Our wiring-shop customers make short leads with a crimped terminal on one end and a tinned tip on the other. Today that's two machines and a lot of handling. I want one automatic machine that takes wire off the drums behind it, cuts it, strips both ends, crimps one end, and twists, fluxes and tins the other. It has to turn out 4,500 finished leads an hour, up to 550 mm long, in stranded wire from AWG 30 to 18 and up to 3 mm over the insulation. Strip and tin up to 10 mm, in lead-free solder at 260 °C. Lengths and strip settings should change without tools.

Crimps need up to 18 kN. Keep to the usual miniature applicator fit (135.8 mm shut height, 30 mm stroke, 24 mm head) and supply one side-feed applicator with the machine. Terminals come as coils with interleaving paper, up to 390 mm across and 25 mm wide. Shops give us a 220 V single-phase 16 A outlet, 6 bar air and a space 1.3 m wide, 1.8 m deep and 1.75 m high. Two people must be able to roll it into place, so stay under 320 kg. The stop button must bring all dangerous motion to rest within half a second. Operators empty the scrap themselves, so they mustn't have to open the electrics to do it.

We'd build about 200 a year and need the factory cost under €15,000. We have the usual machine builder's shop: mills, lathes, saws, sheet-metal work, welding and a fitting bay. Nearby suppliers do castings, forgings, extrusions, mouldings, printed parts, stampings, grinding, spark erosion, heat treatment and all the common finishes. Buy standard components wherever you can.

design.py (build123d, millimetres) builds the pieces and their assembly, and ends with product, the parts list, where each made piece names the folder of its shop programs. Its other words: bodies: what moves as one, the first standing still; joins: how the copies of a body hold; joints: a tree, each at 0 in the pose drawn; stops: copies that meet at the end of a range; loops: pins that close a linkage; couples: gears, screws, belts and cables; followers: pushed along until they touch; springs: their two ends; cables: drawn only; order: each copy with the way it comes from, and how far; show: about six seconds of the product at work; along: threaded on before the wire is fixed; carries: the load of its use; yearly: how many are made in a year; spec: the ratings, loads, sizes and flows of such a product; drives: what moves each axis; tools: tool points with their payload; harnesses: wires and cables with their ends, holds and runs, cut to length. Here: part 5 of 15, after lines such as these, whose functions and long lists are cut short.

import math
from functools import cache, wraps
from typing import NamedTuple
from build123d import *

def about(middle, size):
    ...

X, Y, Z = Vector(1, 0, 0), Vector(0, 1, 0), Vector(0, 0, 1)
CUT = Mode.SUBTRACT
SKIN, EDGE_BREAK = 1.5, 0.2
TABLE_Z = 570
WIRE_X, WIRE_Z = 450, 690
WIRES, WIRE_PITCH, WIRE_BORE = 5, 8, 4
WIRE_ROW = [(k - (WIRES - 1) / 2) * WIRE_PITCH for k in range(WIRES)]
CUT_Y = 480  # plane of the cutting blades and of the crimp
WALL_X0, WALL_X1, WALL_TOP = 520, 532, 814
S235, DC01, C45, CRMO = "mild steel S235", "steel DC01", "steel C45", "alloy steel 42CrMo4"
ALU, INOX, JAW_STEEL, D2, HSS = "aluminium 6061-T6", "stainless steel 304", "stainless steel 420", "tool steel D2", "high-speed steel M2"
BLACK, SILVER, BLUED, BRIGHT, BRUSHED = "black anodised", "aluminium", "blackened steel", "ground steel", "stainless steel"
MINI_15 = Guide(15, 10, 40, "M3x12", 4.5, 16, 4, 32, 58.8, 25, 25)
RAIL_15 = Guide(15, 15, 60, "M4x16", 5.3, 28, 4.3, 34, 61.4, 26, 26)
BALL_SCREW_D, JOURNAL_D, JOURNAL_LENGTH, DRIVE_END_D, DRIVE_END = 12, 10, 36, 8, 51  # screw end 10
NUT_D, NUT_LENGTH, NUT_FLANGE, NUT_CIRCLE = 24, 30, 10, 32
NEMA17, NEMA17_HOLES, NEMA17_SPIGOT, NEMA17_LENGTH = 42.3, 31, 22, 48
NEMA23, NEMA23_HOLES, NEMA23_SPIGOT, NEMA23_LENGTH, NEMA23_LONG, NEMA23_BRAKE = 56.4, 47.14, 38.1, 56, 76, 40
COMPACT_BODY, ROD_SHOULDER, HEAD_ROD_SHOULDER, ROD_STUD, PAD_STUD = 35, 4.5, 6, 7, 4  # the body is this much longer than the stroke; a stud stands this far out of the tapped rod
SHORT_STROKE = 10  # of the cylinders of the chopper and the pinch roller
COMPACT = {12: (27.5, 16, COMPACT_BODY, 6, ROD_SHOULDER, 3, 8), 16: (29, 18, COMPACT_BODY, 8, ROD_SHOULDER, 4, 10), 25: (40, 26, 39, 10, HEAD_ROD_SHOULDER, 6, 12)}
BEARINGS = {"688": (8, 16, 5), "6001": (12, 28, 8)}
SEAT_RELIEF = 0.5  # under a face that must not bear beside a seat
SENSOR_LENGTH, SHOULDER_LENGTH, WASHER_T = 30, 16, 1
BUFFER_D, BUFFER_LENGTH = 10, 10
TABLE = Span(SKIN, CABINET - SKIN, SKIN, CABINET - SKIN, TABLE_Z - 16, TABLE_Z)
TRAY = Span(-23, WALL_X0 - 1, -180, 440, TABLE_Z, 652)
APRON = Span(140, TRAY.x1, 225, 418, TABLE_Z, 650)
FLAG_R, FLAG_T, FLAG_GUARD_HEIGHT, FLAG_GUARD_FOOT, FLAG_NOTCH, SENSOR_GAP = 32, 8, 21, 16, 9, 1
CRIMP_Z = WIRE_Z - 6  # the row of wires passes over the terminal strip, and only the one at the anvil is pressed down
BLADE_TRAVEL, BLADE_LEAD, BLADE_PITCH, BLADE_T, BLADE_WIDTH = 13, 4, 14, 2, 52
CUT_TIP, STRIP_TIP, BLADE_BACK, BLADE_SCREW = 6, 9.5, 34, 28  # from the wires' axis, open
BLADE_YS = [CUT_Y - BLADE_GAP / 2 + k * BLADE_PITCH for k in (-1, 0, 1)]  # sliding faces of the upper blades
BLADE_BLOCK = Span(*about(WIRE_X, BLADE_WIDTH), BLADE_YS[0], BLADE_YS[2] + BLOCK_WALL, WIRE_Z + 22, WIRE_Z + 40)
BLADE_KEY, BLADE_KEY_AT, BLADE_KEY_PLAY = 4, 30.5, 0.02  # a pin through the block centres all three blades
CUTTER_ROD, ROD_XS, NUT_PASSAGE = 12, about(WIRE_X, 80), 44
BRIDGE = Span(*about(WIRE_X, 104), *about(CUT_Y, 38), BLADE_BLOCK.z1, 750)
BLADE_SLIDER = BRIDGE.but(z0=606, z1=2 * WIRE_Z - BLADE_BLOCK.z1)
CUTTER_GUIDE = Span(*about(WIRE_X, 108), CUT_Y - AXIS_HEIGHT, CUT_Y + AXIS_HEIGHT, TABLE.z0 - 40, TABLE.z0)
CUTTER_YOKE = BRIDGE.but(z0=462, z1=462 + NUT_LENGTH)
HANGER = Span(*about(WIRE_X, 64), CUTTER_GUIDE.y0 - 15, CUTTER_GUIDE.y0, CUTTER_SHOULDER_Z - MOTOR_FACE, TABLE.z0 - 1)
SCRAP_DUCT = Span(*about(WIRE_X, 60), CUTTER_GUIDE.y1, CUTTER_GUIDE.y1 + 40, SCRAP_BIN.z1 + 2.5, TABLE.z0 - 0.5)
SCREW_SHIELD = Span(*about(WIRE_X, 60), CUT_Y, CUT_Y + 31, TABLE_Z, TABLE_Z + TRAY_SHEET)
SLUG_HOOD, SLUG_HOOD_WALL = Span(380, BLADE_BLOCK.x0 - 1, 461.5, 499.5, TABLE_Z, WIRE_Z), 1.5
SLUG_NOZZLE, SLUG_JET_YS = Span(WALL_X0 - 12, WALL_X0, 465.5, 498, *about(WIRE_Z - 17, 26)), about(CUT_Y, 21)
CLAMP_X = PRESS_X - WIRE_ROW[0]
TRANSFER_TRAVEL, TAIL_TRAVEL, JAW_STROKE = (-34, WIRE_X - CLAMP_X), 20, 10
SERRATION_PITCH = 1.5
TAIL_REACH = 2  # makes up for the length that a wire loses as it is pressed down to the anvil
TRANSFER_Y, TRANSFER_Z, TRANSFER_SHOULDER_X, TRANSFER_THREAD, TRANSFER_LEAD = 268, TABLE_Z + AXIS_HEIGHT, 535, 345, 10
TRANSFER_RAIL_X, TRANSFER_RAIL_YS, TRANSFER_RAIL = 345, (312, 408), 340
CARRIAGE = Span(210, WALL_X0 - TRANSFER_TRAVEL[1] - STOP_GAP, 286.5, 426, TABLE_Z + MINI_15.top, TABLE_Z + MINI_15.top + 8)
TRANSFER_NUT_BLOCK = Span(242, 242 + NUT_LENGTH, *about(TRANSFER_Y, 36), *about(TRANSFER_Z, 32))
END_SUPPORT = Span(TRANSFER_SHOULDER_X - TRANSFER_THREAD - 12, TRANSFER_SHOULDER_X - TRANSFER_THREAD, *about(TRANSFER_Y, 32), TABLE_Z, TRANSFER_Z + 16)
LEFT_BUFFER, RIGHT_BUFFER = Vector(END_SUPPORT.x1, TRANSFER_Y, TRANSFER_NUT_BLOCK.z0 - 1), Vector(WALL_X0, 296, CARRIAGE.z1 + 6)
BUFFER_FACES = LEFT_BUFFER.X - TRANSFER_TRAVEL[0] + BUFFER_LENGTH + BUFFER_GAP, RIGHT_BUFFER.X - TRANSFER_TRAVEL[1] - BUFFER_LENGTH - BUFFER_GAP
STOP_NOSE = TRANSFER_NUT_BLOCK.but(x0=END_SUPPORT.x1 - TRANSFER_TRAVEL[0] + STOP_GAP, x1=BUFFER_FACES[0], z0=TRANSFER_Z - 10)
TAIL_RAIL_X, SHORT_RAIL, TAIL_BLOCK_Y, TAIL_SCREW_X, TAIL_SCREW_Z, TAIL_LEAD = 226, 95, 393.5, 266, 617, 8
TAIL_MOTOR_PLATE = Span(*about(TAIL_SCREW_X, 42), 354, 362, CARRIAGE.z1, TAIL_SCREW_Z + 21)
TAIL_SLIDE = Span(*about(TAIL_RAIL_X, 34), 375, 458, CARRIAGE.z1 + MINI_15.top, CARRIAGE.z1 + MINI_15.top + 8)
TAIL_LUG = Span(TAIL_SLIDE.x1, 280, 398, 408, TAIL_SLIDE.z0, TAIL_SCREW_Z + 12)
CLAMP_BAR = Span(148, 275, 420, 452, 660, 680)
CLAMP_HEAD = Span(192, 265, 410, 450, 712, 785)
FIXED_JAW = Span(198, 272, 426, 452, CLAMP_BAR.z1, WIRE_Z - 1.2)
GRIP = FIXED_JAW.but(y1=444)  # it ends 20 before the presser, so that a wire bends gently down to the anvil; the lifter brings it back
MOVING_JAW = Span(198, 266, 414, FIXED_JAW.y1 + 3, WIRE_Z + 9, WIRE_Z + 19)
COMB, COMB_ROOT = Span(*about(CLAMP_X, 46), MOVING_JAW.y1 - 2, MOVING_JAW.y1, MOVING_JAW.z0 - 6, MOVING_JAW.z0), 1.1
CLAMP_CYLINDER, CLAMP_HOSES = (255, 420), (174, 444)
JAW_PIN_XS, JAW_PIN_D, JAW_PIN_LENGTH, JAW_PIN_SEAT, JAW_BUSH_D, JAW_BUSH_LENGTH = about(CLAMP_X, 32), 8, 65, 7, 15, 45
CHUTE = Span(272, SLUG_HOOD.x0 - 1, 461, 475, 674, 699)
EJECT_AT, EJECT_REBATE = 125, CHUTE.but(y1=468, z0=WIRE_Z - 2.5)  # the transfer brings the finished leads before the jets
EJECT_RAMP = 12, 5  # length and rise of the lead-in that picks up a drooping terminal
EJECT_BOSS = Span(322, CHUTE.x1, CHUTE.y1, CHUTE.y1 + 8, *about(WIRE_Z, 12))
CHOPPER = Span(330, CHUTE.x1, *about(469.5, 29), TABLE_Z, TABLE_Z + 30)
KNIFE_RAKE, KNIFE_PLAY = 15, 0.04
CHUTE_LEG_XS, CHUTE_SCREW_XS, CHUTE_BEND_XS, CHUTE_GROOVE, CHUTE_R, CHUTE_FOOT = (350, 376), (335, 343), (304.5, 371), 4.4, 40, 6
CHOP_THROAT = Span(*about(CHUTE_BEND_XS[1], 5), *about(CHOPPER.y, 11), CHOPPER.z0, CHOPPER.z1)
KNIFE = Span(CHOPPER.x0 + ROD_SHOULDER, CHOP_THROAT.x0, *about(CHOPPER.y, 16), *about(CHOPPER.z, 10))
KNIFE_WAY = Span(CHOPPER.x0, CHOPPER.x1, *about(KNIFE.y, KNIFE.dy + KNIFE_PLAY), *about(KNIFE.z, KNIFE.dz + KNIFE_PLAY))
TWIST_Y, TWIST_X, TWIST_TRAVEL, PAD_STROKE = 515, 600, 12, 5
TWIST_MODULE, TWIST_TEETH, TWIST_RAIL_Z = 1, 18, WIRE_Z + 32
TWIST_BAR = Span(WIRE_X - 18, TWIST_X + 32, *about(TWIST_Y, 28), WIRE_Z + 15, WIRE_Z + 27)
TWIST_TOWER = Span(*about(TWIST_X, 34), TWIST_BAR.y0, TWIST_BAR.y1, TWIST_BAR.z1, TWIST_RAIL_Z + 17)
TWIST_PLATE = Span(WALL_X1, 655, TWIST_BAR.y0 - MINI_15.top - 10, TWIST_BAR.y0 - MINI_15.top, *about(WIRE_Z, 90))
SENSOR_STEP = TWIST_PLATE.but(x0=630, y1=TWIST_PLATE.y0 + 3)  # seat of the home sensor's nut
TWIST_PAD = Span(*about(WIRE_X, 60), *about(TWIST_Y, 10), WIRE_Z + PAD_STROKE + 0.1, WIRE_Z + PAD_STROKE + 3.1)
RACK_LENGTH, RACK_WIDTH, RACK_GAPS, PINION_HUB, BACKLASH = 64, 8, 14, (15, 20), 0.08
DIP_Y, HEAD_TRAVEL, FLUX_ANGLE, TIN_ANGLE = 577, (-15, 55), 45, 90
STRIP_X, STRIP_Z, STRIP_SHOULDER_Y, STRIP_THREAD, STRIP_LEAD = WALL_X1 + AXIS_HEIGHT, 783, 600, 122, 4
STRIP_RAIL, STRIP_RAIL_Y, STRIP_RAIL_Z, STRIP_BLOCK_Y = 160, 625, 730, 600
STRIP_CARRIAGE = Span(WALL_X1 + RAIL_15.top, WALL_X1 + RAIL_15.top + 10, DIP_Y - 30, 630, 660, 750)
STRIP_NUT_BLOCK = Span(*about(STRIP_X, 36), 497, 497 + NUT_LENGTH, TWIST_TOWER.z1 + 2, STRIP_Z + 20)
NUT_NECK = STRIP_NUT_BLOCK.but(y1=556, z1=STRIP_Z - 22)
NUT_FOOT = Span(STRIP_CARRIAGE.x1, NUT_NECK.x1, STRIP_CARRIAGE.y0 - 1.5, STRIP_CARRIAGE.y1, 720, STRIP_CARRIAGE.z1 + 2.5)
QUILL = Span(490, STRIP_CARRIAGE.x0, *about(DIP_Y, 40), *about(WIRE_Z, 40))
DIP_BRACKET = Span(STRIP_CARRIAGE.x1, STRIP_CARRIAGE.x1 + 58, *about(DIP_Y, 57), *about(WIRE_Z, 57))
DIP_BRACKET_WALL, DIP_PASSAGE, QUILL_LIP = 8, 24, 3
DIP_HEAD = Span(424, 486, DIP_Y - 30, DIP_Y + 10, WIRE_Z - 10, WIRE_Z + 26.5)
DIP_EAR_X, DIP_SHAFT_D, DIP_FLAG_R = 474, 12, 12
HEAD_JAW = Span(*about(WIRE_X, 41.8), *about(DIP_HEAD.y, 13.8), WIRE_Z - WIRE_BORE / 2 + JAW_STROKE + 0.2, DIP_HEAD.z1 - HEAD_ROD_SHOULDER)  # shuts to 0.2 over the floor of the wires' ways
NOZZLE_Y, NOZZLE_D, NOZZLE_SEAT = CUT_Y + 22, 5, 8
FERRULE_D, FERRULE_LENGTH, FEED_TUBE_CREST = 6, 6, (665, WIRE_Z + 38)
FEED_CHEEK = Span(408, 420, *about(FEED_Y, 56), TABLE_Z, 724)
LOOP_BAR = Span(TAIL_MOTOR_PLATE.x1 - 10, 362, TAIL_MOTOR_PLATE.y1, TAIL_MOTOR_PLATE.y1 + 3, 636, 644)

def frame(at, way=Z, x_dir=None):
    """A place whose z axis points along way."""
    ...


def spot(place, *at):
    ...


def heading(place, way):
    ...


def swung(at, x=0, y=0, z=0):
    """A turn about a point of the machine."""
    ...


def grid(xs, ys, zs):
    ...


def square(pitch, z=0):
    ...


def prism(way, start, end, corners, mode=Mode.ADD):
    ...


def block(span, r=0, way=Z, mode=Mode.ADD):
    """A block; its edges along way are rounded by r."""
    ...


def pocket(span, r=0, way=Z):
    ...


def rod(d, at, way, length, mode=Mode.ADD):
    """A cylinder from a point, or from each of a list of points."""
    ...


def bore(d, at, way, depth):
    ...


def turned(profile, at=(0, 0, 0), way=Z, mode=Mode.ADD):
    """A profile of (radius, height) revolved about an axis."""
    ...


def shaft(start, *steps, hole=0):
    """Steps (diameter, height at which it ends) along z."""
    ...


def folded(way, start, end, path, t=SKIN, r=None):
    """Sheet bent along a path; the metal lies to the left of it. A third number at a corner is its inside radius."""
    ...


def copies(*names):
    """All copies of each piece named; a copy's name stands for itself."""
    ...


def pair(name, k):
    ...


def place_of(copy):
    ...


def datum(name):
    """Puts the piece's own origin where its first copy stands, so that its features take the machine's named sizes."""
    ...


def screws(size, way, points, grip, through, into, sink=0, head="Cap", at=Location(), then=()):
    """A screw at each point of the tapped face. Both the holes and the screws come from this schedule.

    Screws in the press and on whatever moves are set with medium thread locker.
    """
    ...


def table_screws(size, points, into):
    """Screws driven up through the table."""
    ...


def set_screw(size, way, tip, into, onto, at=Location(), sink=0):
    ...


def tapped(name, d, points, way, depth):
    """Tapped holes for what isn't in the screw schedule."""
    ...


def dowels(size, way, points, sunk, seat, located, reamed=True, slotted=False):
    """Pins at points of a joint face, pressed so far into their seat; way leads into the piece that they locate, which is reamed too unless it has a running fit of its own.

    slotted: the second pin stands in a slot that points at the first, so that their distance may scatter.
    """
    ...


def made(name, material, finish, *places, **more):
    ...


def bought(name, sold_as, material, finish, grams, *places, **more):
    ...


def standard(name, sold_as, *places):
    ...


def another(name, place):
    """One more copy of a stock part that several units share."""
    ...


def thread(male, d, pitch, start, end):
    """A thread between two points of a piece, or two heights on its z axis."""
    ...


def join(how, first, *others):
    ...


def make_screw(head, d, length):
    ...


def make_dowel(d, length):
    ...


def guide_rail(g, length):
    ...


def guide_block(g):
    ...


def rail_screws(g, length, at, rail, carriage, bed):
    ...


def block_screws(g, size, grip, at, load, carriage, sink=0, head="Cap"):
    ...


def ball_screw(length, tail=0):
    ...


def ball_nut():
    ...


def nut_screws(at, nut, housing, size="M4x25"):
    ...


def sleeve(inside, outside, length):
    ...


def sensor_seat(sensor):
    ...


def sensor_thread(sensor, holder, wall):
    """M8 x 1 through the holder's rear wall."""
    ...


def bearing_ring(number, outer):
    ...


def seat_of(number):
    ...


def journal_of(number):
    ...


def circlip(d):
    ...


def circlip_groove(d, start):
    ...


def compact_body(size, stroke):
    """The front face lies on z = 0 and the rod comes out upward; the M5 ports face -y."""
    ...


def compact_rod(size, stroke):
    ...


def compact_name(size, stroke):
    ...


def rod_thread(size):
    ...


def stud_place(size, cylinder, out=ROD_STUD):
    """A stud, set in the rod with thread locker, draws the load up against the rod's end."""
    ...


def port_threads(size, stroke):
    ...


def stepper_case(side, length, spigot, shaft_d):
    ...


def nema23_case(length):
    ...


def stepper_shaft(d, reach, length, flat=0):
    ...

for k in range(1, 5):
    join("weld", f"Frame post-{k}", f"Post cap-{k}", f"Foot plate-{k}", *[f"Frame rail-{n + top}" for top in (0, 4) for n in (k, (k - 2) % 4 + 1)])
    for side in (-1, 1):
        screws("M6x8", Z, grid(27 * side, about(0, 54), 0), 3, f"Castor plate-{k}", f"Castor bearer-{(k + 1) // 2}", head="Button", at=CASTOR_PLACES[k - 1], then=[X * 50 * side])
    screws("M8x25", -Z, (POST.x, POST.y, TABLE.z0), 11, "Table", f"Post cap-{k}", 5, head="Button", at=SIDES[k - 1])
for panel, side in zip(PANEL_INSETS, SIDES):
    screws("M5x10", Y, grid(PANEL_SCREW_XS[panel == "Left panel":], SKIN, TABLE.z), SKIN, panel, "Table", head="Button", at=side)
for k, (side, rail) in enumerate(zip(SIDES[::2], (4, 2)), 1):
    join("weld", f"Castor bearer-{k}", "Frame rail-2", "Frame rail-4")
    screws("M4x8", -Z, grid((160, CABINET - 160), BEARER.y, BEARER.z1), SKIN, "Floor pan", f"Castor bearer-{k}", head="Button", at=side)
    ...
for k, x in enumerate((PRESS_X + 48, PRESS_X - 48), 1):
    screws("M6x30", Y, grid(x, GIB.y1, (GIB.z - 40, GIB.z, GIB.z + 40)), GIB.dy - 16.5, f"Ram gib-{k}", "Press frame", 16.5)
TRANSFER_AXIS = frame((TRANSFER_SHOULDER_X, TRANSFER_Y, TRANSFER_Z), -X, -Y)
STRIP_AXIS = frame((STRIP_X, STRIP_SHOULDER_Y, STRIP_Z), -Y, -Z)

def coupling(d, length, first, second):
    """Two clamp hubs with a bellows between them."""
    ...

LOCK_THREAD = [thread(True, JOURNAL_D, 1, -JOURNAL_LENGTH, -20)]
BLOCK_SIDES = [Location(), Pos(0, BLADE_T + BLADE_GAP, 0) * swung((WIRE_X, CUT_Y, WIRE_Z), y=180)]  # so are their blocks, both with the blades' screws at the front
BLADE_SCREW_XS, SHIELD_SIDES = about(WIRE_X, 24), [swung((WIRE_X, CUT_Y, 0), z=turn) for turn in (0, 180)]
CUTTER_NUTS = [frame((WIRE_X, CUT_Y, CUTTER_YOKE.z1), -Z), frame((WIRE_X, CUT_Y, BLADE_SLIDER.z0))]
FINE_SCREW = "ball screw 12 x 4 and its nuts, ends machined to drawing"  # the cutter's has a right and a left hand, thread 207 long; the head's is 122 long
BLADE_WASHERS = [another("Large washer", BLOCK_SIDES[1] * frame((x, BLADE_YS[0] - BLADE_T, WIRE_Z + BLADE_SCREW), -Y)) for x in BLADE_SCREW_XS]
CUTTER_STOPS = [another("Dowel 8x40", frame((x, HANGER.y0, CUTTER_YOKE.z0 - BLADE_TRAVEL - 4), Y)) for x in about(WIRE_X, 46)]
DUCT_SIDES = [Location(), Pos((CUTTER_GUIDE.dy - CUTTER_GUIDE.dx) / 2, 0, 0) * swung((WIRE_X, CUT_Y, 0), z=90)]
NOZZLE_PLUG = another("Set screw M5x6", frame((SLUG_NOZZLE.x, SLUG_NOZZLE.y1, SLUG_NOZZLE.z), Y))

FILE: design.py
for k, (side, holder, seat, washer, depth) in enumerate(zip(BLOCK_SIDES, ("Cutter yoke", "Blade slider"), ("Cutter bridge", "Blade slider"), (0, WASHER_T),
                                                            (BRIDGE.dz, BLADE_SLIDER.dz)), 1):
    for n, x in enumerate(BLADE_SCREW_XS, 1):
        screws("M4x35", Y, (x, BLADE_YS[2], WIRE_Z + BLADE_SCREW), 2 * BLADE_PITCH + BLADE_T + washer,
               [f"Strip blade-{2 * k - 1}", f"Cut blade-{k}", f"Strip blade-{2 * k}", f"Blade block-{k}", *[BLADE_WASHERS[n - 1]] * bool(washer)], f"Blade block-{k}", head="Button", at=side)
    screws("M4x25", -Z, grid(about(WIRE_X, 42), CUT_Y + 6, BRIDGE.z0), 15.5, seat, f"Blade block-{k}", depth - 15.5, at=side)
    dowels(f"{BLADE_KEY}x32", -Y, [spot(BLOCK_SIDES[k - 1], WIRE_X, BLADE_BLOCK.y0, WIRE_Z + BLADE_KEY_AT)], 29.5, f"Blade block-{k}", f"Cut blade-{k}", reamed=False)
    dowels("4x10", heading(side, Z), [spot(side, x, CUT_Y - 8, BRIDGE.z0) for x in about(WIRE_X, 42)], 5, f"Blade block-{k}", seat, slotted=True)
    screws("M3x6", -Z, grid(about(WIRE_X, 48), SCREW_SHIELD.y1 - 6, TABLE_Z), SCREW_SHIELD.dz, f"Screw shield-{k}", "Table", head="Button", at=SHIELD_SIDES[k - 1])
    screws("M6x20", -Z, (ROD_XS[k - 1], CUT_Y, BRIDGE.z0 + 5), 8.5, "Cutter bridge", f"Cutter rod-{k}", 6.5)
    screws("M6x30", Z, (ROD_XS[k - 1], CUT_Y, CUTTER_YOKE.z1 - 5), 18.5, "Cutter yoke", f"Cutter rod-{k}", 6.5)
    nut_screws(CUTTER_NUTS[k - 1], f"Cutter nut-{k}", holder, ("M4x25", "M4x16")[k - 1])
for stop, way in zip(CUTTER_STOPS, (X, -X)):
    set_screw("M4x6", way, spot(place_of(stop), 0, 0, HANGER.dy / 2) - way * 4, "Cutter hanger", stop)
screws("M3x6", Y, grid((BRIDGE.x0 + 24, BRIDGE.x1 - 24), BRIDGE.y0, BRIDGE.z), SKIN, "Blade guard", "Cutter bridge", head="Button")
screws("M6x20", -Z, grid(about(WIRE_X, 92), about(CUT_Y, 46), TABLE.z0), 9.5, "Table", "Cutter guide", 6.5)
screws("M6x30", Y, grid(about(WIRE_X, 48), HANGER.y1, about(CUTTER_GUIDE.z, 20)), HANGER.dy, "Cutter hanger", "Cutter guide")
for duct, side in zip(copies("Scrap duct"), DUCT_SIDES):
    screws("M4x8", -Y, grid(about(WIRE_X, 22), SCRAP_DUCT.y0, CUTTER_GUIDE.z0 + 10), 2, duct, "Cutter guide", SCRAP_DUCT.dy - 2, head="Button", at=side)
screws("M4x8", -Z, grid(SLUG_HOOD.x0 + 8, about(SLUG_HOOD.y, SLUG_HOOD.dy + 10), TABLE_Z), 4, "Slug hood", "Table", head="Button")
screws("M3x20", X, grid(WALL_X0, SLUG_JET_YS[0], about(SLUG_NOZZLE.z, 18)), SLUG_NOZZLE.dx, "Slug nozzle", "Beam")
tapped("Slug nozzle", 5, [place_of(NOZZLE_PLUG).position], -Y, 8)


# ======================================================================== Transfer and tail clamp
TRANSFER_RAILS = [Pos(TRANSFER_RAIL_X, y, TABLE_Z) for y in TRANSFER_RAIL_YS]
TRANSFER_BLOCKS = [Pos(CARRIAGE.x, y, TABLE_Z) for y in TRANSFER_RAIL_YS]
TRANSFER_NUT = frame((TRANSFER_NUT_BLOCK.x1, TRANSFER_Y, TRANSFER_Z), -X, -Y)
END_BEARING = frame((END_SUPPORT.x1, TRANSFER_Y, TRANSFER_Z), -X)
TAIL_RAIL_PLACE = frame((TAIL_RAIL_X, CARRIAGE.y1 - 1 - SHORT_RAIL / 2, CARRIAGE.z1), Z, Y)
TAIL_BLOCK_PLACE = frame((TAIL_RAIL_X, TAIL_BLOCK_Y, CARRIAGE.z1), Z, Y)
TAIL_MOTOR = frame((TAIL_SCREW_X, TAIL_MOTOR_PLATE.y0, TAIL_SCREW_Z), Y)
TAIL_NUT = frame((TAIL_SCREW_X, TAIL_LUG.y1, TAIL_SCREW_Z), -Y)
TAIL_HOME = frame((CHUTE_LEG_XS[0] + 9, TAIL_SLIDE.y1 + TAIL_REACH + SENSOR_GAP, TAIL_SLIDE.z), -Y)  # the transfer brings the slide before it
CLAMP_CYLINDER_PLACE = frame((*CLAMP_CYLINDER, CLAMP_HEAD.z1), -Z)
CHOP_CYLINDER = frame((CHOPPER.x0, CHOPPER.y, CHOPPER.z), X, -Z)
EJECT_PORT = (CLAMP_X + EJECT_AT - WIRE_PITCH / 2, EJECT_BOSS.y1, WIRE_Z)
MINI_GUIDE = "profile rail and carriage miniature 15, long, rail cut to length"
TRANSFER_SCREW, TAIL_STEPPER = "ball screw and nut 12 x 10, thread 345 long", "lead screw stepper motor 17 x 48, Tr8 x 8, 64 long"
ROUND_CYLINDER = "round air cylinder 16 x 10, nose M16 x 1.5, 121 N at 6 bar"


@bought("Transfer rail", MINI_GUIDE, "bearing steel", BRIGHT, 360, *TRANSFER_RAILS)
def make_transfer_rail():
    return guide_rail(MINI_15, TRANSFER_RAIL)


@bought("Guide block", MINI_GUIDE, "bearing steel", BRIGHT, 92, *TRANSFER_BLOCKS)
def make_guide_block():
    return guide_block(MINI_15)


@bought("Transfer screw", TRANSFER_SCREW, "bearing steel", BRIGHT, 315, TRANSFER_AXIS, threads=LOCK_THREAD)
def make_transfer_screw():
    return ball_screw(TRANSFER_THREAD, tail=10)


@bought("Transfer nut", TRANSFER_SCREW, "bearing steel", "grey steel", 137, TRANSFER_NUT)
def make_transfer_nut():
    return ball_nut()


@made("End support", ALU, BLACK, END_SUPPORT.corner)
def make_end_support():
    with BuildPart() as support, datum("End support"):
        block(END_SUPPORT)
        bore(13.5, END_BEARING.position, -X, END_SUPPORT.dx)
        bore(seat_of("688"), END_BEARING.position, -X, BEARINGS["688"][2])  # housing seat 688
    return support.part


@made("Transfer carriage", ALU, BLACK, CARRIAGE.corner)
def make_transfer_carriage():
    with BuildPart() as carriage, datum("Transfer carriage"):
        block(CARRIAGE, 3)
    return carriage.part


@made("Transfer nut block", ALU, BLACK, TRANSFER_NUT_BLOCK.corner)
def make_transfer_nut_block():
    b, (left, right) = TRANSFER_NUT_BLOCK, BUFFER_FACES
    ear = b.but(y0=b.y1, y1=b.y1 + 16, z0=CARRIAGE.z1, z1=CARRIAGE.z1 + 9)
    with BuildPart() as part, datum("Transfer nut block"):
        block(b.but(x0=left, z0=LEFT_BUFFER.Z - BUFFER_D / 2))
        prism(Z, ear.z0, ear.z1, [(left, b.y), (ear.x1, b.y), (ear.x1, ear.y1), (ear.x0, ear.y1), (ear.x0, ear.y0, 5), (left, ear.y0)])
        block(ear.but(x1=right, y0=ear.y0 + 4))  # meets the beam's buffer, beside the nut's flange
        block(STOP_NOSE)  # stops on the end support, over its buffer
        bore(NUT_D, TRANSFER_NUT.position, -X, NUT_LENGTH + SEAT_RELIEF)
        bore(BEARINGS["688"][1] + 1, (STOP_NOSE.x0, TRANSFER_Y, TRANSFER_Z), X, b.x0 - STOP_NOSE.x0)  # clears the end bearing
    return part.part


@bought("Short rail", MINI_GUIDE, "bearing steel", BRIGHT, 100, TAIL_RAIL_PLACE)
def make_short_rail():
    return guide_rail(MINI_15, SHORT_RAIL)


TAIL_RAIL, TAIL_BLOCK = "Short rail-1", another("Guide block", TAIL_BLOCK_PLACE)


@made("Tail motor plate", ALU, BLACK, TAIL_MOTOR_PLATE.corner)
def make_tail_motor_plate():
    with BuildPart() as plate, datum("Tail motor plate"):
        block(TAIL_MOTOR_PLATE)
        bore(NEMA17_SPIGOT + 0.1, TAIL_MOTOR.position, Y, TAIL_MOTOR_PLATE.dy)  # NEMA 17 mount
    return plate.part


@bought("Tail motor", TAIL_STEPPER, "laminated steel", "black paint", 364, TAIL_MOTOR)
def make_tail_motor():
    return stepper_case(NEMA17, NEMA17_LENGTH, NEMA17_SPIGOT, 8)


@bought("Tail screw", TAIL_STEPPER, "stainless steel 303", BRIGHT, 35, TAIL_MOTOR)
def make_tail_screw():
    return stepper_shaft(8, 64, NEMA17_LENGTH)


@bought("Tail nut", TAIL_STEPPER, "brass", "brass", 14, TAIL_NUT)
def make_tail_nut():
    with BuildPart() as nut:
        shaft(-3.5, (22, 0), (10.2, 11.5), hole=8.2)
    return nut.part


@made("Tail slide", ALU, BLACK, TAIL_SLIDE.corner)
def make_tail_slide():
    with BuildPart() as slide, datum("Tail slide"):
        block(TAIL_SLIDE)
        block(TAIL_LUG)
        bore(10.5, TAIL_NUT.position, -Y, TAIL_LUG.dy)
    return slide.part


@made("Clamp post", ALU, BLACK, CLAMP_BAR.corner)
def make_clamp_post():
    with BuildPart() as post, datum("Clamp post"):
        block(CLAMP_BAR, 2)
        block(TAIL_SLIDE.but(y0=APRON.y1 + TAIL_TRAVEL + 2, y1=CLAMP_BAR.y1, z0=TAIL_SLIDE.z1, z1=CLAMP_BAR.z0))
        bore(4, place_of(HOME_PIN).position, Z, 40)
        bore(11, (*CLAMP_HOSES, CLAMP_BAR.z0), Z, CLAMP_BAR.dz)  # way for the hoses
    return post.part


HOME_PIN = another("Dowel 4x32", Pos(CLAMP_BAR.x0 + 5, CLAMP_BAR.y0 + 5, TRAY.z1 + 2))


@made("Clamp head", ALU, BLACK, Pos(*CLAMP_CYLINDER, CLAMP_HEAD.z1), threads=[thread(False, 16, 1.5, 0, -19)])
def make_clamp_head():
    h = CLAMP_HEAD
    with BuildPart() as head, datum("Clamp head"):
        block(h)
        block((h.x0 - 12, FIXED_JAW.x0 - 2, CLAMP_BAR.y0, h.y1, CLAMP_BAR.z1, h.z1 - 10))  # back of the C; the wires enter from the right
        bore(16, (*CLAMP_CYLINDER, h.z1), -Z, 19)  # mini cylinder 16
        bore(11, (*CLAMP_CYLINDER, h.z1), -Z, h.dz)
        bore(JAW_BUSH_D, grid(JAW_PIN_XS, GRIP.y, h.z0), Z, JAW_BUSH_LENGTH + 1)
        bore(JAW_PIN_D + 2, grid(JAW_PIN_XS, GRIP.y, h.z0), Z, JAW_PIN_LENGTH - JAW_PIN_SEAT)
    return head.part


@bought("Jaw bush", "linear ball bush 8 x 15 x 45, long, 431 N", "bearing steel", BRIGHT, 31, *[Pos(x, GRIP.y, CLAMP_HEAD.z0) for x in JAW_PIN_XS])
def make_jaw_bush():
    return sleeve(JAW_PIN_D + 0.04, JAW_BUSH_D, JAW_BUSH_LENGTH)


def serrations(span, z, pitch=SERRATION_PITCH):
    """Grooves across the wires, in a jaw's gripping face; the narrow crests between them bite into the insulation."""
    for k in range(1, int(span.dy // pitch)):
        y = span.y0 + pitch * k + span.dy % pitch / 2
        prism(X, span.x0, span.x1, [(y - 0.6, z), (y, z - 0.6), (y + 0.6, z), (y, z + 0.6)], CUT)


@made("Fixed jaw", C45, BRIGHT, FIXED_JAW.corner)
def make_fixed_jaw():
    j = FIXED_JAW
    with BuildPart() as jaw, datum("Fixed jaw"):
        prism(Y, j.y0, j.y1, [(j.x0, j.z0), (j.x1, j.z0), (j.x1, j.z1 - 4), (j.x1 - 12, j.z1), (j.x0, j.z1)])
        pocket(j.but(y0=GRIP.y1, z0=j.z1 - 3))
        serrations(GRIP, j.z1)
    return jaw.part


@made("Moving jaw", C45, BLUED, Pos(*CLAMP_CYLINDER, MOVING_JAW.z1), threads=[thread(False, 6, 1, 0, -MOVING_JAW.dz)])
def make_moving_jaw():
    j = MOVING_JAW
    with BuildPart() as jaw, datum("Moving jaw"):
        block(j)
        serrations(GRIP, j.z0)
        block(COMB)
        for x in (COMB.x + x for x in WIRE_ROW):  # the comb's vees centre each wire on its pitch as the jaw shuts
            prism(Y, COMB.y0, COMB.y1, [(x - 3.5, COMB.z0), (x + 3.5, COMB.z0), (x + 1.3, COMB.z1, COMB_ROOT), (x - 1.3, COMB.z1, COMB_ROOT)], CUT)
        bore(6, (*CLAMP_CYLINDER, j.z0), Z, j.dz)
        bore(JAW_PIN_D, grid(JAW_PIN_XS, GRIP.y, j.z1), -Z, JAW_PIN_SEAT)
    return jaw.part


@bought("Jaw pin", "hardened and ground shaft 8 h6 x 65", "bearing steel", BRIGHT, 26, *[Pos(x, GRIP.y, MOVING_JAW.z1 - JAW_PIN_SEAT) for x in JAW_PIN_XS])
def make_jaw_pin():
    return make_dowel(JAW_PIN_D, JAW_PIN_LENGTH)


@made("Push rod", C45, BRIGHT, Pos(*CLAMP_CYLINDER, MOVING_JAW.z1), threads=[thread(True, 6, 1, -1, -8), thread(False, 6, 1, 48, 33)])
def make_push_rod():
    with BuildPart() as part:
        shaft(-8, (6, -2), (4.6, 0), (10, 48))
        bore(6, (0, 0, 48), -Z, 15)
    return part.part


@bought("Clamp cylinder", ROUND_CYLINDER, "stainless steel", BRUSHED, 60, CLAMP_CYLINDER_PLACE,
        threads=[thread(True, 16, 1.5, 0, 16), *[thread(False, 5, 0.8, (9.5, 0, z), (5, 0, z)) for z in (-6, -47)]])
def make_clamp_cylinder():
    with BuildPart() as barrel:
        shaft(-53, (19, -41), (17.3, -12), (19, 0), (16, 16))
        bore(6.2, (0, 0, 16), -Z, 55)
        bore(5, grid(9.5, 0, (-6, -47)), -X, 4.5)
    return barrel.part


@bought("Clamp piston", ROUND_CYLINDER, "stainless steel", BRIGHT, 18, CLAMP_CYLINDER_PLACE, threads=[thread(True, 6, 1, 24, 40)])
def make_clamp_piston():
    with BuildPart() as part:
        shaft(-39, (6, 40))
    return part.part


@made("Carrier chute", ALU, BLACK, CHUTE.corner, threads=sensor_thread(TAIL_HOME, CHUTE, CHUTE.dy))
def make_carrier_chute():
    """A groove in its back leads the empty carrier down to the chopper; five jets in its arm blow the finished leads forward out of the open clamp."""
    c, (left, right), (first, second), floor, sole = CHUTE, CHUTE_LEG_XS, CHUTE_BEND_XS, CRIMP_Z - CHUTE_GROOVE / 2, CHOPPER.z1
    foot, jets = second - CHUTE_GROOVE / 2, [CLAMP_X + EJECT_AT + x for x in WIRE_ROW]
    with BuildPart(mode=Mode.PRIVATE) as groove:
        folded(Y, c.y0 + 4, c.y1, [(c.x0, floor), (first, floor), (foot, floor + first - foot), (foot, sole - 10)], CHUTE_GROOVE, CHUTE_R)
    with BuildPart() as chute, datum("Carrier chute"):
        prism(Y, c.y0, c.y1, [(c.x0, c.z1), (c.x0, c.z0 + 6), (304, c.z0 + 4, 10), (left, 632, 10), (left, sole + CHUTE_FOOT, 3), (CHOPPER.x0, sole + CHUTE_FOOT),
                              (CHOPPER.x0, sole), (right, sole), (right, 620, 10), (318, c.z0 + 4, 3), (c.x1, c.z0 - 4), (c.x1, c.z1 - 2)])
        block(EJECT_BOSS)
        add(groove.part, mode=CUT)
        pocket(EJECT_REBATE)  # the crimped terminals pass here
        prism(Y, c.y0, EJECT_REBATE.y1, [(c.x0, EJECT_REBATE.z0), (c.x0, EJECT_REBATE.z0 - EJECT_RAMP[1]), (c.x0 + EJECT_RAMP[0], EJECT_REBATE.z0)], CUT)
        bore(4.2, (c.x1, c.y1, WIRE_Z), -X, c.x1 - jets[0] + 1)
        bore(1, grid(jets, EJECT_REBATE.y1, WIRE_Z), Y, c.y1 - EJECT_REBATE.y1)
        sensor_seat(TAIL_HOME)
    return chute.part


CHUTE_PLUG = another("Set screw M5x6", frame((CHUTE.x1, CHUTE.y1, WIRE_Z), X))


@made("Chopper die", CRMO, BLUED, CHOPPER.corner)
def make_chopper_die():
    c = CHOPPER
    with BuildPart() as die, datum("Chopper die"):
        block(c)
        pocket(KNIFE_WAY)
        pocket(CHOP_THROAT, 1)
        pocket((CHOP_THROAT.x0 - 3, c.x1 + 5, *about(c.y, 20), c.z0, c.z), 3.5)  # the cut length drops out here
    return die.part


@made("Chopper knife", CRMO, BRIGHT, Pos(KNIFE.x0, KNIFE.y, KNIFE.z), threads=[thread(False, 4, 0.7, (0, 0, 0), (ROD_STUD + 2, 0, 0))])
def make_chopper_knife():
    """Its raked upper edge shears the carrier once a cycle, while the press stands."""
    k = KNIFE
    with BuildPart() as knife, datum("Chopper knife"):
        prism(Z, k.z0, k.z1, [(k.x0, k.y0), (k.x1, k.y0), (k.x1 - k.dy * math.tan(math.radians(KNIFE_RAKE)), k.y1), (k.x0, k.y1)])
        bore(4, (k.x0, k.y, k.z), X, ROD_STUD + 2)
    return knife.part


@bought("Short cylinder", compact_name(16, SHORT_STROKE), "aluminium", SILVER, 81, CHOP_CYLINDER, threads=port_threads(16, SHORT_STROKE))
def make_short_cylinder():
    return compact_body(16, SHORT_STROKE)


@bought("Short piston", compact_name(16, SHORT_STROKE), "stainless steel", BRIGHT, 14, CHOP_CYLINDER, threads=rod_thread(16))
def make_short_piston():
    return compact_rod(16, SHORT_STROKE)


@standard("Rod stud", "ISO4026 M4x16", stud_place(16, CHOP_CYLINDER))
def make_rod_stud():
    return make_screw("Set", 4, 16)


join("glue", "Clamp head", *copies("Jaw bush"))  # retaining compound
join("press", "Clamp post", HOME_PIN)  # m6 in H7, a transition fit that the set screw secures
for k in (1, 2):
    rail_screws(MINI_15, TRANSFER_RAIL, TRANSFER_RAILS[k - 1], f"Transfer rail-{k}", f"Guide block-{k}", "Table")
    block_screws(MINI_15, "M3x6", 2.5, TRANSFER_BLOCKS[k - 1], "Transfer carriage", f"Guide block-{k}", 5.5, head="Button")
for pin, x in zip(copies("Jaw pin"), JAW_PIN_XS):
    set_screw("M4x6", Y, (x, GRIP.y - JAW_PIN_D / 2, MOVING_JAW.z1 - JAW_PIN_SEAT / 2), "Moving jaw", pin, sink=11)
set_screw("M3x8", X, (CLAMP_BAR.x0 + 3, CLAMP_BAR.y0 + 5, CLAMP_BAR.z), "Clamp post", HOME_PIN)
nut_screws(TRANSFER_NUT, "Transfer nut", "Transfer nut block")
screws("M4x16", -Z, grid(about(TRANSFER_NUT_BLOCK.x, 21), 292, CARRIAGE.z1), 9, "Transfer nut block", "Transfer carriage")
table_screws("M5x25", grid(END_SUPPORT.x, about(TRANSFER_Y, 20), TABLE_Z), "End support")
rail_screws(MINI_15, SHORT_RAIL, TAIL_RAIL_PLACE, TAIL_RAIL, TAIL_BLOCK, "Transfer carriage")
block_screws(MINI_15, "M3x6", 2.5, TAIL_BLOCK_PLACE, "Tail slide", TAIL_BLOCK, 5.5, head="Button")
screws("M4x16", Z, grid(about(TAIL_SCREW_X, 18), TAIL_MOTOR_PLATE.y, CARRIAGE.z1), CARRIAGE.dz, "Transfer carriage", "Tail motor plate")
screws("M3x12", -Z, square(NEMA17_HOLES)[:2], TAIL_MOTOR_PLATE.dy, "Tail motor plate", "Tail motor", at=TAIL_MOTOR)
screws("M3x16", -Z, square(NEMA17_HOLES)[2:], TAIL_MOTOR_PLATE.dy + LOOP_BAR.dy, ["Loop bar", "Tail motor plate"], "Tail motor", head="Button", at=TAIL_MOTOR)
screws("M3x12", Z, grid(about(0, 16), 0, 0), 3.5, "Tail nut", "Tail slide", at=TAIL_NUT)
screws("M5x25", Z, grid(about(TAIL_RAIL_X, 18), CLAMP_BAR.y1 - 6, TAIL_SLIDE.z1), TAIL_SLIDE.dz, "Tail slide", "Clamp post")
screws("M5x25", Z, grid(CLAMP_HEAD.x0 - 4, (428, 442), CLAMP_BAR.z1), 14.5, "Clamp post", "Clamp head", 5.5)
screws("M4x16", Z, grid((203, 251), GRIP.y - 1, CLAMP_BAR.z1), 11, "Clamp post", "Fixed jaw", 9)
table_screws("M5x25", grid((CHOPPER.x0 + 8, CHOPPER.x0 + 19), CHOPPER.y, TABLE_Z), "Chopper die")
screws("M4x10", -Z, grid(CHUTE_SCREW_XS, CHUTE.y, CHOPPER.z1), CHUTE_FOOT, "Carrier chute", "Chopper die", then=[Y * -30])
screws("M3x45", Z, square(COMPACT[16][1])[::3], COMPACT_BODY + SHORT_STROKE - 5, "Short cylinder-1", "Chopper die", 5, at=CHOP_CYLINDER)
tapped("Carrier chute", 5, [place_of(CHUTE_PLUG).position], -X, 8)


# ======================================================================== Twister
TWIST_SIDES = [Location(), swung((WIRE_X, TWIST_Y, WIRE_Z), x=180)]
RACK_SIDES = [Location(), swung((TWIST_X, 0, WIRE_Z), y=180)]

TWIST_GUIDES = [side * frame((TWIST_X, TWIST_PLATE.y1, TWIST_RAIL_Z), Y) for side in RACK_SIDES]
TWIST_MOTOR = frame((TWIST_X, TWIST_PLATE.y0, WIRE_Z), Y)
TWIST_HOME = frame((TWIST_X + RACK_LENGTH / 2 + TWIST_TRAVEL - 2, TWIST_BAR.y0 - SENSOR_GAP, TWIST_BAR.z0 - 4), Y)  # sees the upper rack's end
PAD_CYLINDERS = [side * frame((WIRE_X, TWIST_Y, TWIST_BAR.z1), -Z, Y) for side in TWIST_SIDES]
PINION_R = TWIST_MODULE * TWIST_TEETH / 2
TWIST_STEPPER = "NEMA 23 stepper motor with socket, 76 long, D shaft 8, 1.9 N m"


@made("Twister plate", ALU, BLACK, TWIST_PLATE.corner, threads=sensor_thread(TWIST_HOME, TWIST_PLATE, TWIST_PLATE.dy - SENSOR_STEP.dy))
def make_twister_plate():
    with BuildPart() as plate, datum("Twister plate"):
        block(TWIST_PLATE)
        bore(NEMA23_SPIGOT + 0.1, TWIST_MOTOR.position, Y, TWIST_PLATE.dy)  # NEMA 23 mount
        pocket(SENSOR_STEP)
        sensor_seat(TWIST_HOME)
    return plate.part


TWIST_RAILS, TWIST_BLOCKS = ([another(name, at) for at in TWIST_GUIDES] for name in ("Short rail", "Guide block"))


@bought("Twist motor", TWIST_STEPPER, "laminated steel", "black paint", 1050, TWIST_MOTOR)
def make_twist_motor():
    return nema23_case(NEMA23_LONG)


@bought("Twist motor shaft", TWIST_STEPPER, "stainless steel 303", BRIGHT, 34, TWIST_MOTOR)
def make_twist_motor_shaft():
    return stepper_shaft(8, 21, NEMA23_LONG, flat=15)


@made("Twist pinion", C45, BLUED, TWIST_MOTOR * Pos(0, 0, TWIST_BAR.y0 - TWIST_PLATE.y0))
def make_twist_pinion():
    pressure = math.radians(20)
    base, root, tip = PINION_R * math.cos(pressure), PINION_R - 1.25 * TWIST_MODULE, PINION_R + TWIST_MODULE

    def flank(r, side):
        roll = math.acos(min(base / r, 1))
        half = (math.pi * TWIST_MODULE / 2 - BACKLASH) / (2 * PINION_R) + math.tan(pressure) - pressure - math.tan(roll) + roll
        return r * math.cos(half), side * r * math.sin(half)

    with BuildSketch() as tooth:
        with BuildLine():
            for side in (1, -1):
                Line(flank(root - 0.5, side), flank(base, side))
                ThreePointArc(*[flank(r, side) for r in (base, PINION_R, tip)])
            for r in (root - 0.5, tip):
                Line(flank(r, 1), flank(r, -1))
        make_face()
    with BuildPart() as pinion:
        with BuildSketch():
            Circle(root)
            with PolarLocations(0, TWIST_TEETH):
                add(tooth.sketch)
        extrude(amount=RACK_WIDTH)
        rod(PINION_HUB[0], (0, 0, 0), -Z, PINION_HUB[1])
        bore(8, (0, 0, RACK_WIDTH), -Z, RACK_WIDTH + PINION_HUB[1])
    return pinion.part


@made("Twist rack", C45, BLUED, *[side * Pos(TWIST_X, TWIST_BAR.y0, WIRE_Z + PINION_R) for side in RACK_SIDES])
def make_twist_rack():
    m, pitch, slope = TWIST_MODULE, math.pi * TWIST_MODULE, math.tan(math.radians(20))
    with BuildPart() as rack:
        block((*about(0, RACK_LENGTH), 0, RACK_WIDTH, -m, TWIST_BAR.z0 - WIRE_Z - PINION_R))
        with GridLocations(pitch, 0, RACK_GAPS, 1):
            prism(Y, 0, RACK_WIDTH, [(side * (pitch / 4 - z * slope), z) for side, z in ((-1, -m), (1, -m), (1, 1.25 * m), (-1, 1.25 * m))], CUT)
    return rack.part


@made("Twist bar", ALU, BLACK, *[side * TWIST_BAR.corner for side in TWIST_SIDES])
def make_twist_bar():
    b, t = TWIST_BAR, TWIST_TOWER
    with BuildPart() as bar, datum("Twist bar"):
        prism(Y, b.y0, b.y1, [(b.x0, b.z0), (b.x1, b.z0), (b.x1, b.z1), (t.x1, t.z0, 6.5), (t.x1, t.z1), (t.x0, t.z1), (t.x0, t.z0, 6.5), (b.x0, b.z1)])
        pocket((*about(WIRE_X, 18.1), *about(TWIST_Y, TWIST_PAD.dy + 0.1), b.z0, b.z1), 3)  # guides the carrier's tang
    return bar.part


@bought("Pad cylinder", compact_name(12, PAD_STROKE), "aluminium", SILVER, 75, *PAD_CYLINDERS, threads=port_threads(12, PAD_STROKE))
def make_pad_cylinder():
    return compact_body(12, PAD_STROKE)


@bought("Pad piston", compact_name(12, PAD_STROKE), "stainless steel", BRIGHT, 7, *PAD_CYLINDERS, threads=rod_thread(12))
def make_pad_piston():
    return compact_rod(12, PAD_STROKE)


PAD_STUDS = [another("Set screw M3x8", stud_place(12, at, PAD_STUD)) for at in PAD_CYLINDERS]


@made("Pad carrier", C45, BLUED, *[side * Pos(WIRE_X, TWIST_Y, TWIST_BAR.z1 - ROD_SHOULDER) for side in TWIST_SIDES], threads=[thread(False, 3, 0.5, 0, -ROD_STUD - 2)])
def make_pad_carrier():
    top = TWIST_BAR.z1 - ROD_SHOULDER
    with BuildPart() as carrier, datum("Pad carrier"):
        block(TWIST_PAD.but(z0=TWIST_PAD.z1, z1=TWIST_BAR.z0 - 1))
        block((*about(WIRE_X, 18), TWIST_PAD.y0, TWIST_PAD.y1, TWIST_PAD.z1, top), 3)
        bore(3, (WIRE_X, TWIST_Y, top), -Z, ROD_STUD + 2)
    return carrier.part


@made("Twist pad", "rubber PU", "#c9a24a rubber", *[side * TWIST_PAD.corner for side in TWIST_SIDES])
def make_twist_pad():
    with BuildPart() as pad, datum("Twist pad"):
        block(TWIST_PAD)
    return pad.part


screws("M4x16", X, grid(WALL_X1, TWIST_PLATE.y, (WIRE_Z - 35, WIRE_Z, WIRE_Z + 35)), 7, "Wall", "Twister plate", 5)
screws("M4x10", Z, square(NEMA23_HOLES), 5, "Twist motor", "Twister plate", at=TWIST_MOTOR)
set_screw("M4x6", -X, (3.5, 0, 15), "Twist pinion", "Twist motor shaft", TWIST_MOTOR)
for k in (1, 2):
    join("glue", f"Pad carrier-{k}", f"Twist pad-{k}")
    rail_screws(MINI_15, SHORT_RAIL, TWIST_GUIDES[k - 1], TWIST_RAILS[k - 1], TWIST_BLOCKS[k - 1], "Twister plate")
    block_screws(MINI_15, "M3x20", 16, TWIST_GUIDES[k - 1], f"Twist bar-{k}", TWIST_BLOCKS[k - 1], 12)
    screws("M3x12", Z, grid(about(TWIST_X, 55), TWIST_BAR.y0 + RACK_WIDTH / 2, TWIST_BAR.z0), 7, f"Twist rack-{k}", f"Twist bar-{k}", at=RACK_SIDES[k - 1])
    screws("M3x45", Z, square(COMPACT[12][1])[::3], COMPACT_BODY + PAD_STROKE, f"Pad cylinder-{k}", f"Twist bar-{k}", at=PAD_CYLINDERS[k - 1], then=[X * -5, Y * -500] * (k - 1))


# ======================================================================== Head strip slide and dipper
STRIP_RAIL_PLACE = frame((WALL_X1, STRIP_RAIL_Y, STRIP_RAIL_Z), X)
STRIP_BLOCK_PLACE = frame((WALL_X1, STRIP_BLOCK_Y, STRIP_RAIL_Z), X)
STRIP_NUT = frame((STRIP_X, STRIP_NUT_BLOCK.y1, STRIP_Z), -Y, -Z)
QUILL_SPACER = QUILL.but(x0=QUILL.x0 + QUILL_LIP + BEARINGS["6001"][2], x1=QUILL.x1 - BEARINGS["6001"][2])
DIP_BEARINGS = [frame((x, DIP_Y, WIRE_Z), X) for x in (QUILL.x0 + QUILL_LIP, QUILL_SPACER.x1)]
DIP_MOTOR = frame((DIP_BRACKET.x1, DIP_Y, WIRE_Z), -X)
DIP_FLAG = frame((DIP_BRACKET.x0 + 12.5, DIP_Y, WIRE_Z), X)
DIP_HOME = frame(spot(DIP_FLAG, DIP_FLAG_R + SENSOR_GAP, 0, 0), -Y)
HEAD_CYLINDER = frame((WIRE_X, DIP_HEAD.y, DIP_HEAD.z1), -Z, -Y)
STRIP_GUIDE = "profile rail and carriage 15, standard, 160 long"
DIP_STEPPER = "NEMA 23 stepper motor with socket, 56 long, round shaft 8, 1.2 N m, with spring-set brake 24 V, 1 N m"


@bought("Strip rail", STRIP_GUIDE, "bearing steel", BRIGHT, 232, STRIP_RAIL_PLACE)
def make_strip_rail():
    return guide_rail(RAIL_15, STRIP_RAIL)


@bought("Strip block", STRIP_GUIDE, "bearing steel", BRIGHT, 180, STRIP_BLOCK_PLACE)
def make_strip_block():
    return guide_block(RAIL_15)


@bought("Strip screw", FINE_SCREW, "bearing steel", BRIGHT, 130, STRIP_AXIS, threads=LOCK_THREAD)
def make_strip_screw():
    return ball_screw(STRIP_THREAD)


HEAD_NUT = another("Cutter nut", STRIP_NUT)  # the same stock nut


@made("Strip carriage", ALU, BLACK, STRIP_CARRIAGE.corner)
def make_strip_carriage():
    with BuildPart() as plate, datum("Strip carriage"):
        block(STRIP_CARRIAGE, 3, X)
        bore(DIP_PASSAGE, (STRIP_CARRIAGE.x0, DIP_Y, WIRE_Z), X, STRIP_CARRIAGE.dx)
    return plate.part


@made("Strip nut block", ALU, BLACK, STRIP_NUT_BLOCK.corner)
def make_strip_nut_block():
    b, n, f = STRIP_NUT_BLOCK, NUT_NECK, NUT_FOOT
    with BuildPart() as part, datum("Strip nut block"):
        block(b)
        prism(X, n.x0, n.x1, [(n.y0, n.z0), (f.y0, n.z0), (f.y0, f.z1, 6.5), (n.y1, f.z1), (n.y1, n.z1), (n.y0, n.z1)])
        prism(X, f.x0, f.x1, [(n.y0, n.z0), (f.y0, n.z0, 6.5), (f.y0, f.z0, 3), (f.y1, f.z0, 3), (f.y1, f.z1), (n.y0, f.z1)])
        bore(NUT_D, STRIP_NUT.position, -Y, b.dy)
    return part.part


@made("Dip quill", ALU, BLACK, QUILL.corner)
def make_dip_quill():
    with BuildPart() as quill, datum("Dip quill"):
        block(QUILL, 2, X)
        bore(DIP_PASSAGE, (QUILL.x0, DIP_Y, WIRE_Z), X, QUILL.dx)
        bore(seat_of("6001"), DIP_BEARINGS[0].position, X, QUILL.dx - QUILL_LIP)  # housing seat 6001, for both bearings; the carriage shuts them in
    return quill.part


@made("Quill spacer", ALU, SILVER, frame((QUILL_SPACER.x0, DIP_Y, WIRE_Z), X))
def make_quill_spacer():
    return sleeve(DIP_PASSAGE, BEARINGS["6001"][1] - 0.1, QUILL_SPACER.dx)


@standard("Ball bearing outer", "BEARING 6001", *DIP_BEARINGS)
def make_ball_bearing_outer():
    return bearing_ring("6001", True)


@standard("Ball bearing inner", "BEARING 6001", *DIP_BEARINGS)
def make_ball_bearing_inner():
    return bearing_ring("6001", False)


@made("Dip shaft", C45, BRIGHT, frame((QUILL.x0, DIP_Y, WIRE_Z), X))
def make_dip_shaft():
    ear = DIP_EAR_X - QUILL.x0
    with BuildPart() as part:
        shaft(ear, (DIP_SHAFT_D, DIP_HEAD.x1 - QUILL.x0), (16, QUILL_LIP), (journal_of("6001"), QUILL.dx + 3), (DRIVE_END_D, QUILL.dx + 38))
        circlip_groove(DIP_SHAFT_D, QUILL.dx)
        pocket((DIP_SHAFT_D / 2 - 1, DIP_SHAFT_D, -6, 6, ear, ear + 10))  # flat for the set screw
    return part.part


@bought("Dip circlip", "shaft circlip DIN 471 12 x 1, groove 11.5 x 1.1", "spring steel", BLUED, 0.5, frame((QUILL.x1, DIP_Y, WIRE_Z), X), flexible=True)
def make_dip_circlip():
    return circlip(DIP_SHAFT_D)


@made("Dip flag", S235, BLUED, DIP_FLAG)
def make_dip_flag():
    with BuildPart() as flag:
        shaft(-3, (17, 3))
        block((0, DIP_FLAG_R, -3, 3, -3, 3), 1)
        bore(DRIVE_END_D, (0, 0, -3), Z, 6)
    return flag.part


@made("Dip motor bracket", ALU, BLACK, DIP_BRACKET.corner, threads=sensor_thread(DIP_HOME, DIP_BRACKET, DIP_BRACKET_WALL))
def make_dip_motor_bracket():
    b, wall = DIP_BRACKET, DIP_BRACKET_WALL
    with BuildPart() as bracket, datum("Dip motor bracket"):
        block(b)
        pocket(b.but(x0=b.x0 + wall, x1=b.x1 - wall, y1=b.y1 - wall))
        bore(DIP_PASSAGE, (b.x0, DIP_Y, WIRE_Z), X, wall)
        bore(NEMA23_SPIGOT + 0.1, DIP_MOTOR.position, -X, wall)  # NEMA 23 mount
        sensor_seat(DIP_HOME)
    return bracket.part


@bought("Dip motor", DIP_STEPPER, "laminated steel", "black paint", 1100, DIP_MOTOR)
def make_dip_motor():
    return nema23_case(NEMA23_LENGTH + NEMA23_BRAKE)


@bought("Dip motor shaft", DIP_STEPPER, "stainless steel 303", BRIGHT, 25, DIP_MOTOR)
def make_dip_motor_shaft():
    return stepper_shaft(8, 21, NEMA23_LENGTH)


@bought("Dip coupling", "bellows coupling 2 N m, 25 x 32, clamp hubs, bore 8", "aluminium", SILVER, 28, DIP_MOTOR * Pos(0, 0, 10))
def make_dip_coupling():
    return coupling(25, 32, 8, DRIVE_END_D)


@made("Dip head", ALU, BLACK, DIP_HEAD.corner)
def make_dip_head():
    h = DIP_HEAD
    with BuildPart() as head, datum("Dip head"):
        block(h)
        bore(DIP_SHAFT_D, (h.x1, DIP_Y, WIRE_Z), -X, h.x1 - DIP_EAR_X + SEAT_RELIEF)  # only the shaft's collar bears
        for x in WIRE_ROW:  # seat of the guide tube, passage, and seat of the feed tube
            turned([(0, 0), (NOZZLE_D / 2 + 0.025, 0), (NOZZLE_D / 2 + 0.025, NOZZLE_SEAT), (WIRE_BORE / 2, NOZZLE_SEAT), (WIRE_BORE / 2, h.dy - FERRULE_LENGTH),
                    (FERRULE_D / 2 + 0.05, h.dy - FERRULE_LENGTH), (FERRULE_D / 2 + 0.05, h.dy), (0, h.dy)], (WIRE_X + x, h.y0, WIRE_Z), Y, CUT)
        pocket((*about(WIRE_X, HEAD_JAW.dx + 0.2), *about(h.y, HEAD_JAW.dy + 0.2), HEAD_JAW.z0 - JAW_STROKE, h.z1), 4.2)
    return head.part


@made("Guide tube", INOX, BRUSHED, *[frame((WIRE_X + x, NOZZLE_Y, WIRE_Z), Y) for x in WIRE_ROW])
def make_guide_tube():
    return sleeve(WIRE_BORE, NOZZLE_D, DIP_HEAD.y0 + NOZZLE_SEAT - NOZZLE_Y)


FEED_TUBE = "close-wound stainless guide tube 5 x 4, 180 long, with two ferrules 6 x 6"  # leads a wire from the feeder to the swinging head


@bought("Feed tube end", FEED_TUBE, "stainless steel", BRUSHED, 0.7)
def make_feed_tube_end():
    return sleeve(WIRE_BORE, FERRULE_D, FERRULE_LENGTH)


TUBE_HEADS, TUBE_FEET = ([another("Feed tube end", frame((WIRE_X + x, y, WIRE_Z), way)) for x in WIRE_ROW] for y, way in ((DIP_HEAD.y1, -Y), (FEED_CHEEK.y0, Y)))


@made("Head jaw", JAW_STEEL, BRUSHED, Pos(WIRE_X, HEAD_JAW.y, HEAD_JAW.z1), threads=[thread(False, 6, 1, 0, -ROD_STUD - 1.5)])
def make_head_jaw():
    with BuildPart() as jaw, datum("Head jaw"):
        block(HEAD_JAW, 4.2)
        serrations(HEAD_JAW, HEAD_JAW.z0)
        bore(6, (WIRE_X, HEAD_JAW.y, HEAD_JAW.z1), -Z, ROD_STUD + 1.5)
    return jaw.part


@bought("Head cylinder", compact_name(25, JAW_STROKE), "aluminium", SILVER, 175, HEAD_CYLINDER, threads=port_threads(25, JAW_STROKE))
def make_head_cylinder():
    return compact_body(25, JAW_STROKE)


@bought("Head piston", compact_name(25, JAW_STROKE), "stainless steel", BRIGHT, 28, HEAD_CYLINDER, threads=rod_thread(25))
def make_head_piston():
    return compact_rod(25, JAW_STROKE)


@standard("Head stud", "ISO4026 M6x16", stud_place(25, HEAD_CYLINDER))
def make_head_stud():
    return make_screw("Set", 6, 16)


join("press", "Dip quill", *pair("Ball bearing outer", 1))
join("press", "Dip shaft", *pair("Ball bearing inner", 1))
join("clamp", "Dip coupling", "Dip shaft", "Dip motor shaft")
join("glue", "Dip head", *copies("Guide tube"))  # high-temperature retaining compound
join("glue", "Dip head", *TUBE_HEADS)
join("press", "Wire guide", *TUBE_FEET)
rail_screws(RAIL_15, STRIP_RAIL, STRIP_RAIL_PLACE, "Strip rail", "Strip block", "Wall")
block_screws(RAIL_15, "M4x10", 5.5, STRIP_BLOCK_PLACE, "Strip carriage", "Strip block", 4.5)
nut_screws(STRIP_NUT, HEAD_NUT, "Strip nut block", "M4x16")
screws("M6x20", -X, grid(NUT_FOOT.x0, (556, 600, 622), NUT_FOOT.z0 + 9), NUT_FOOT.dx, "Strip nut block", "Strip carriage")
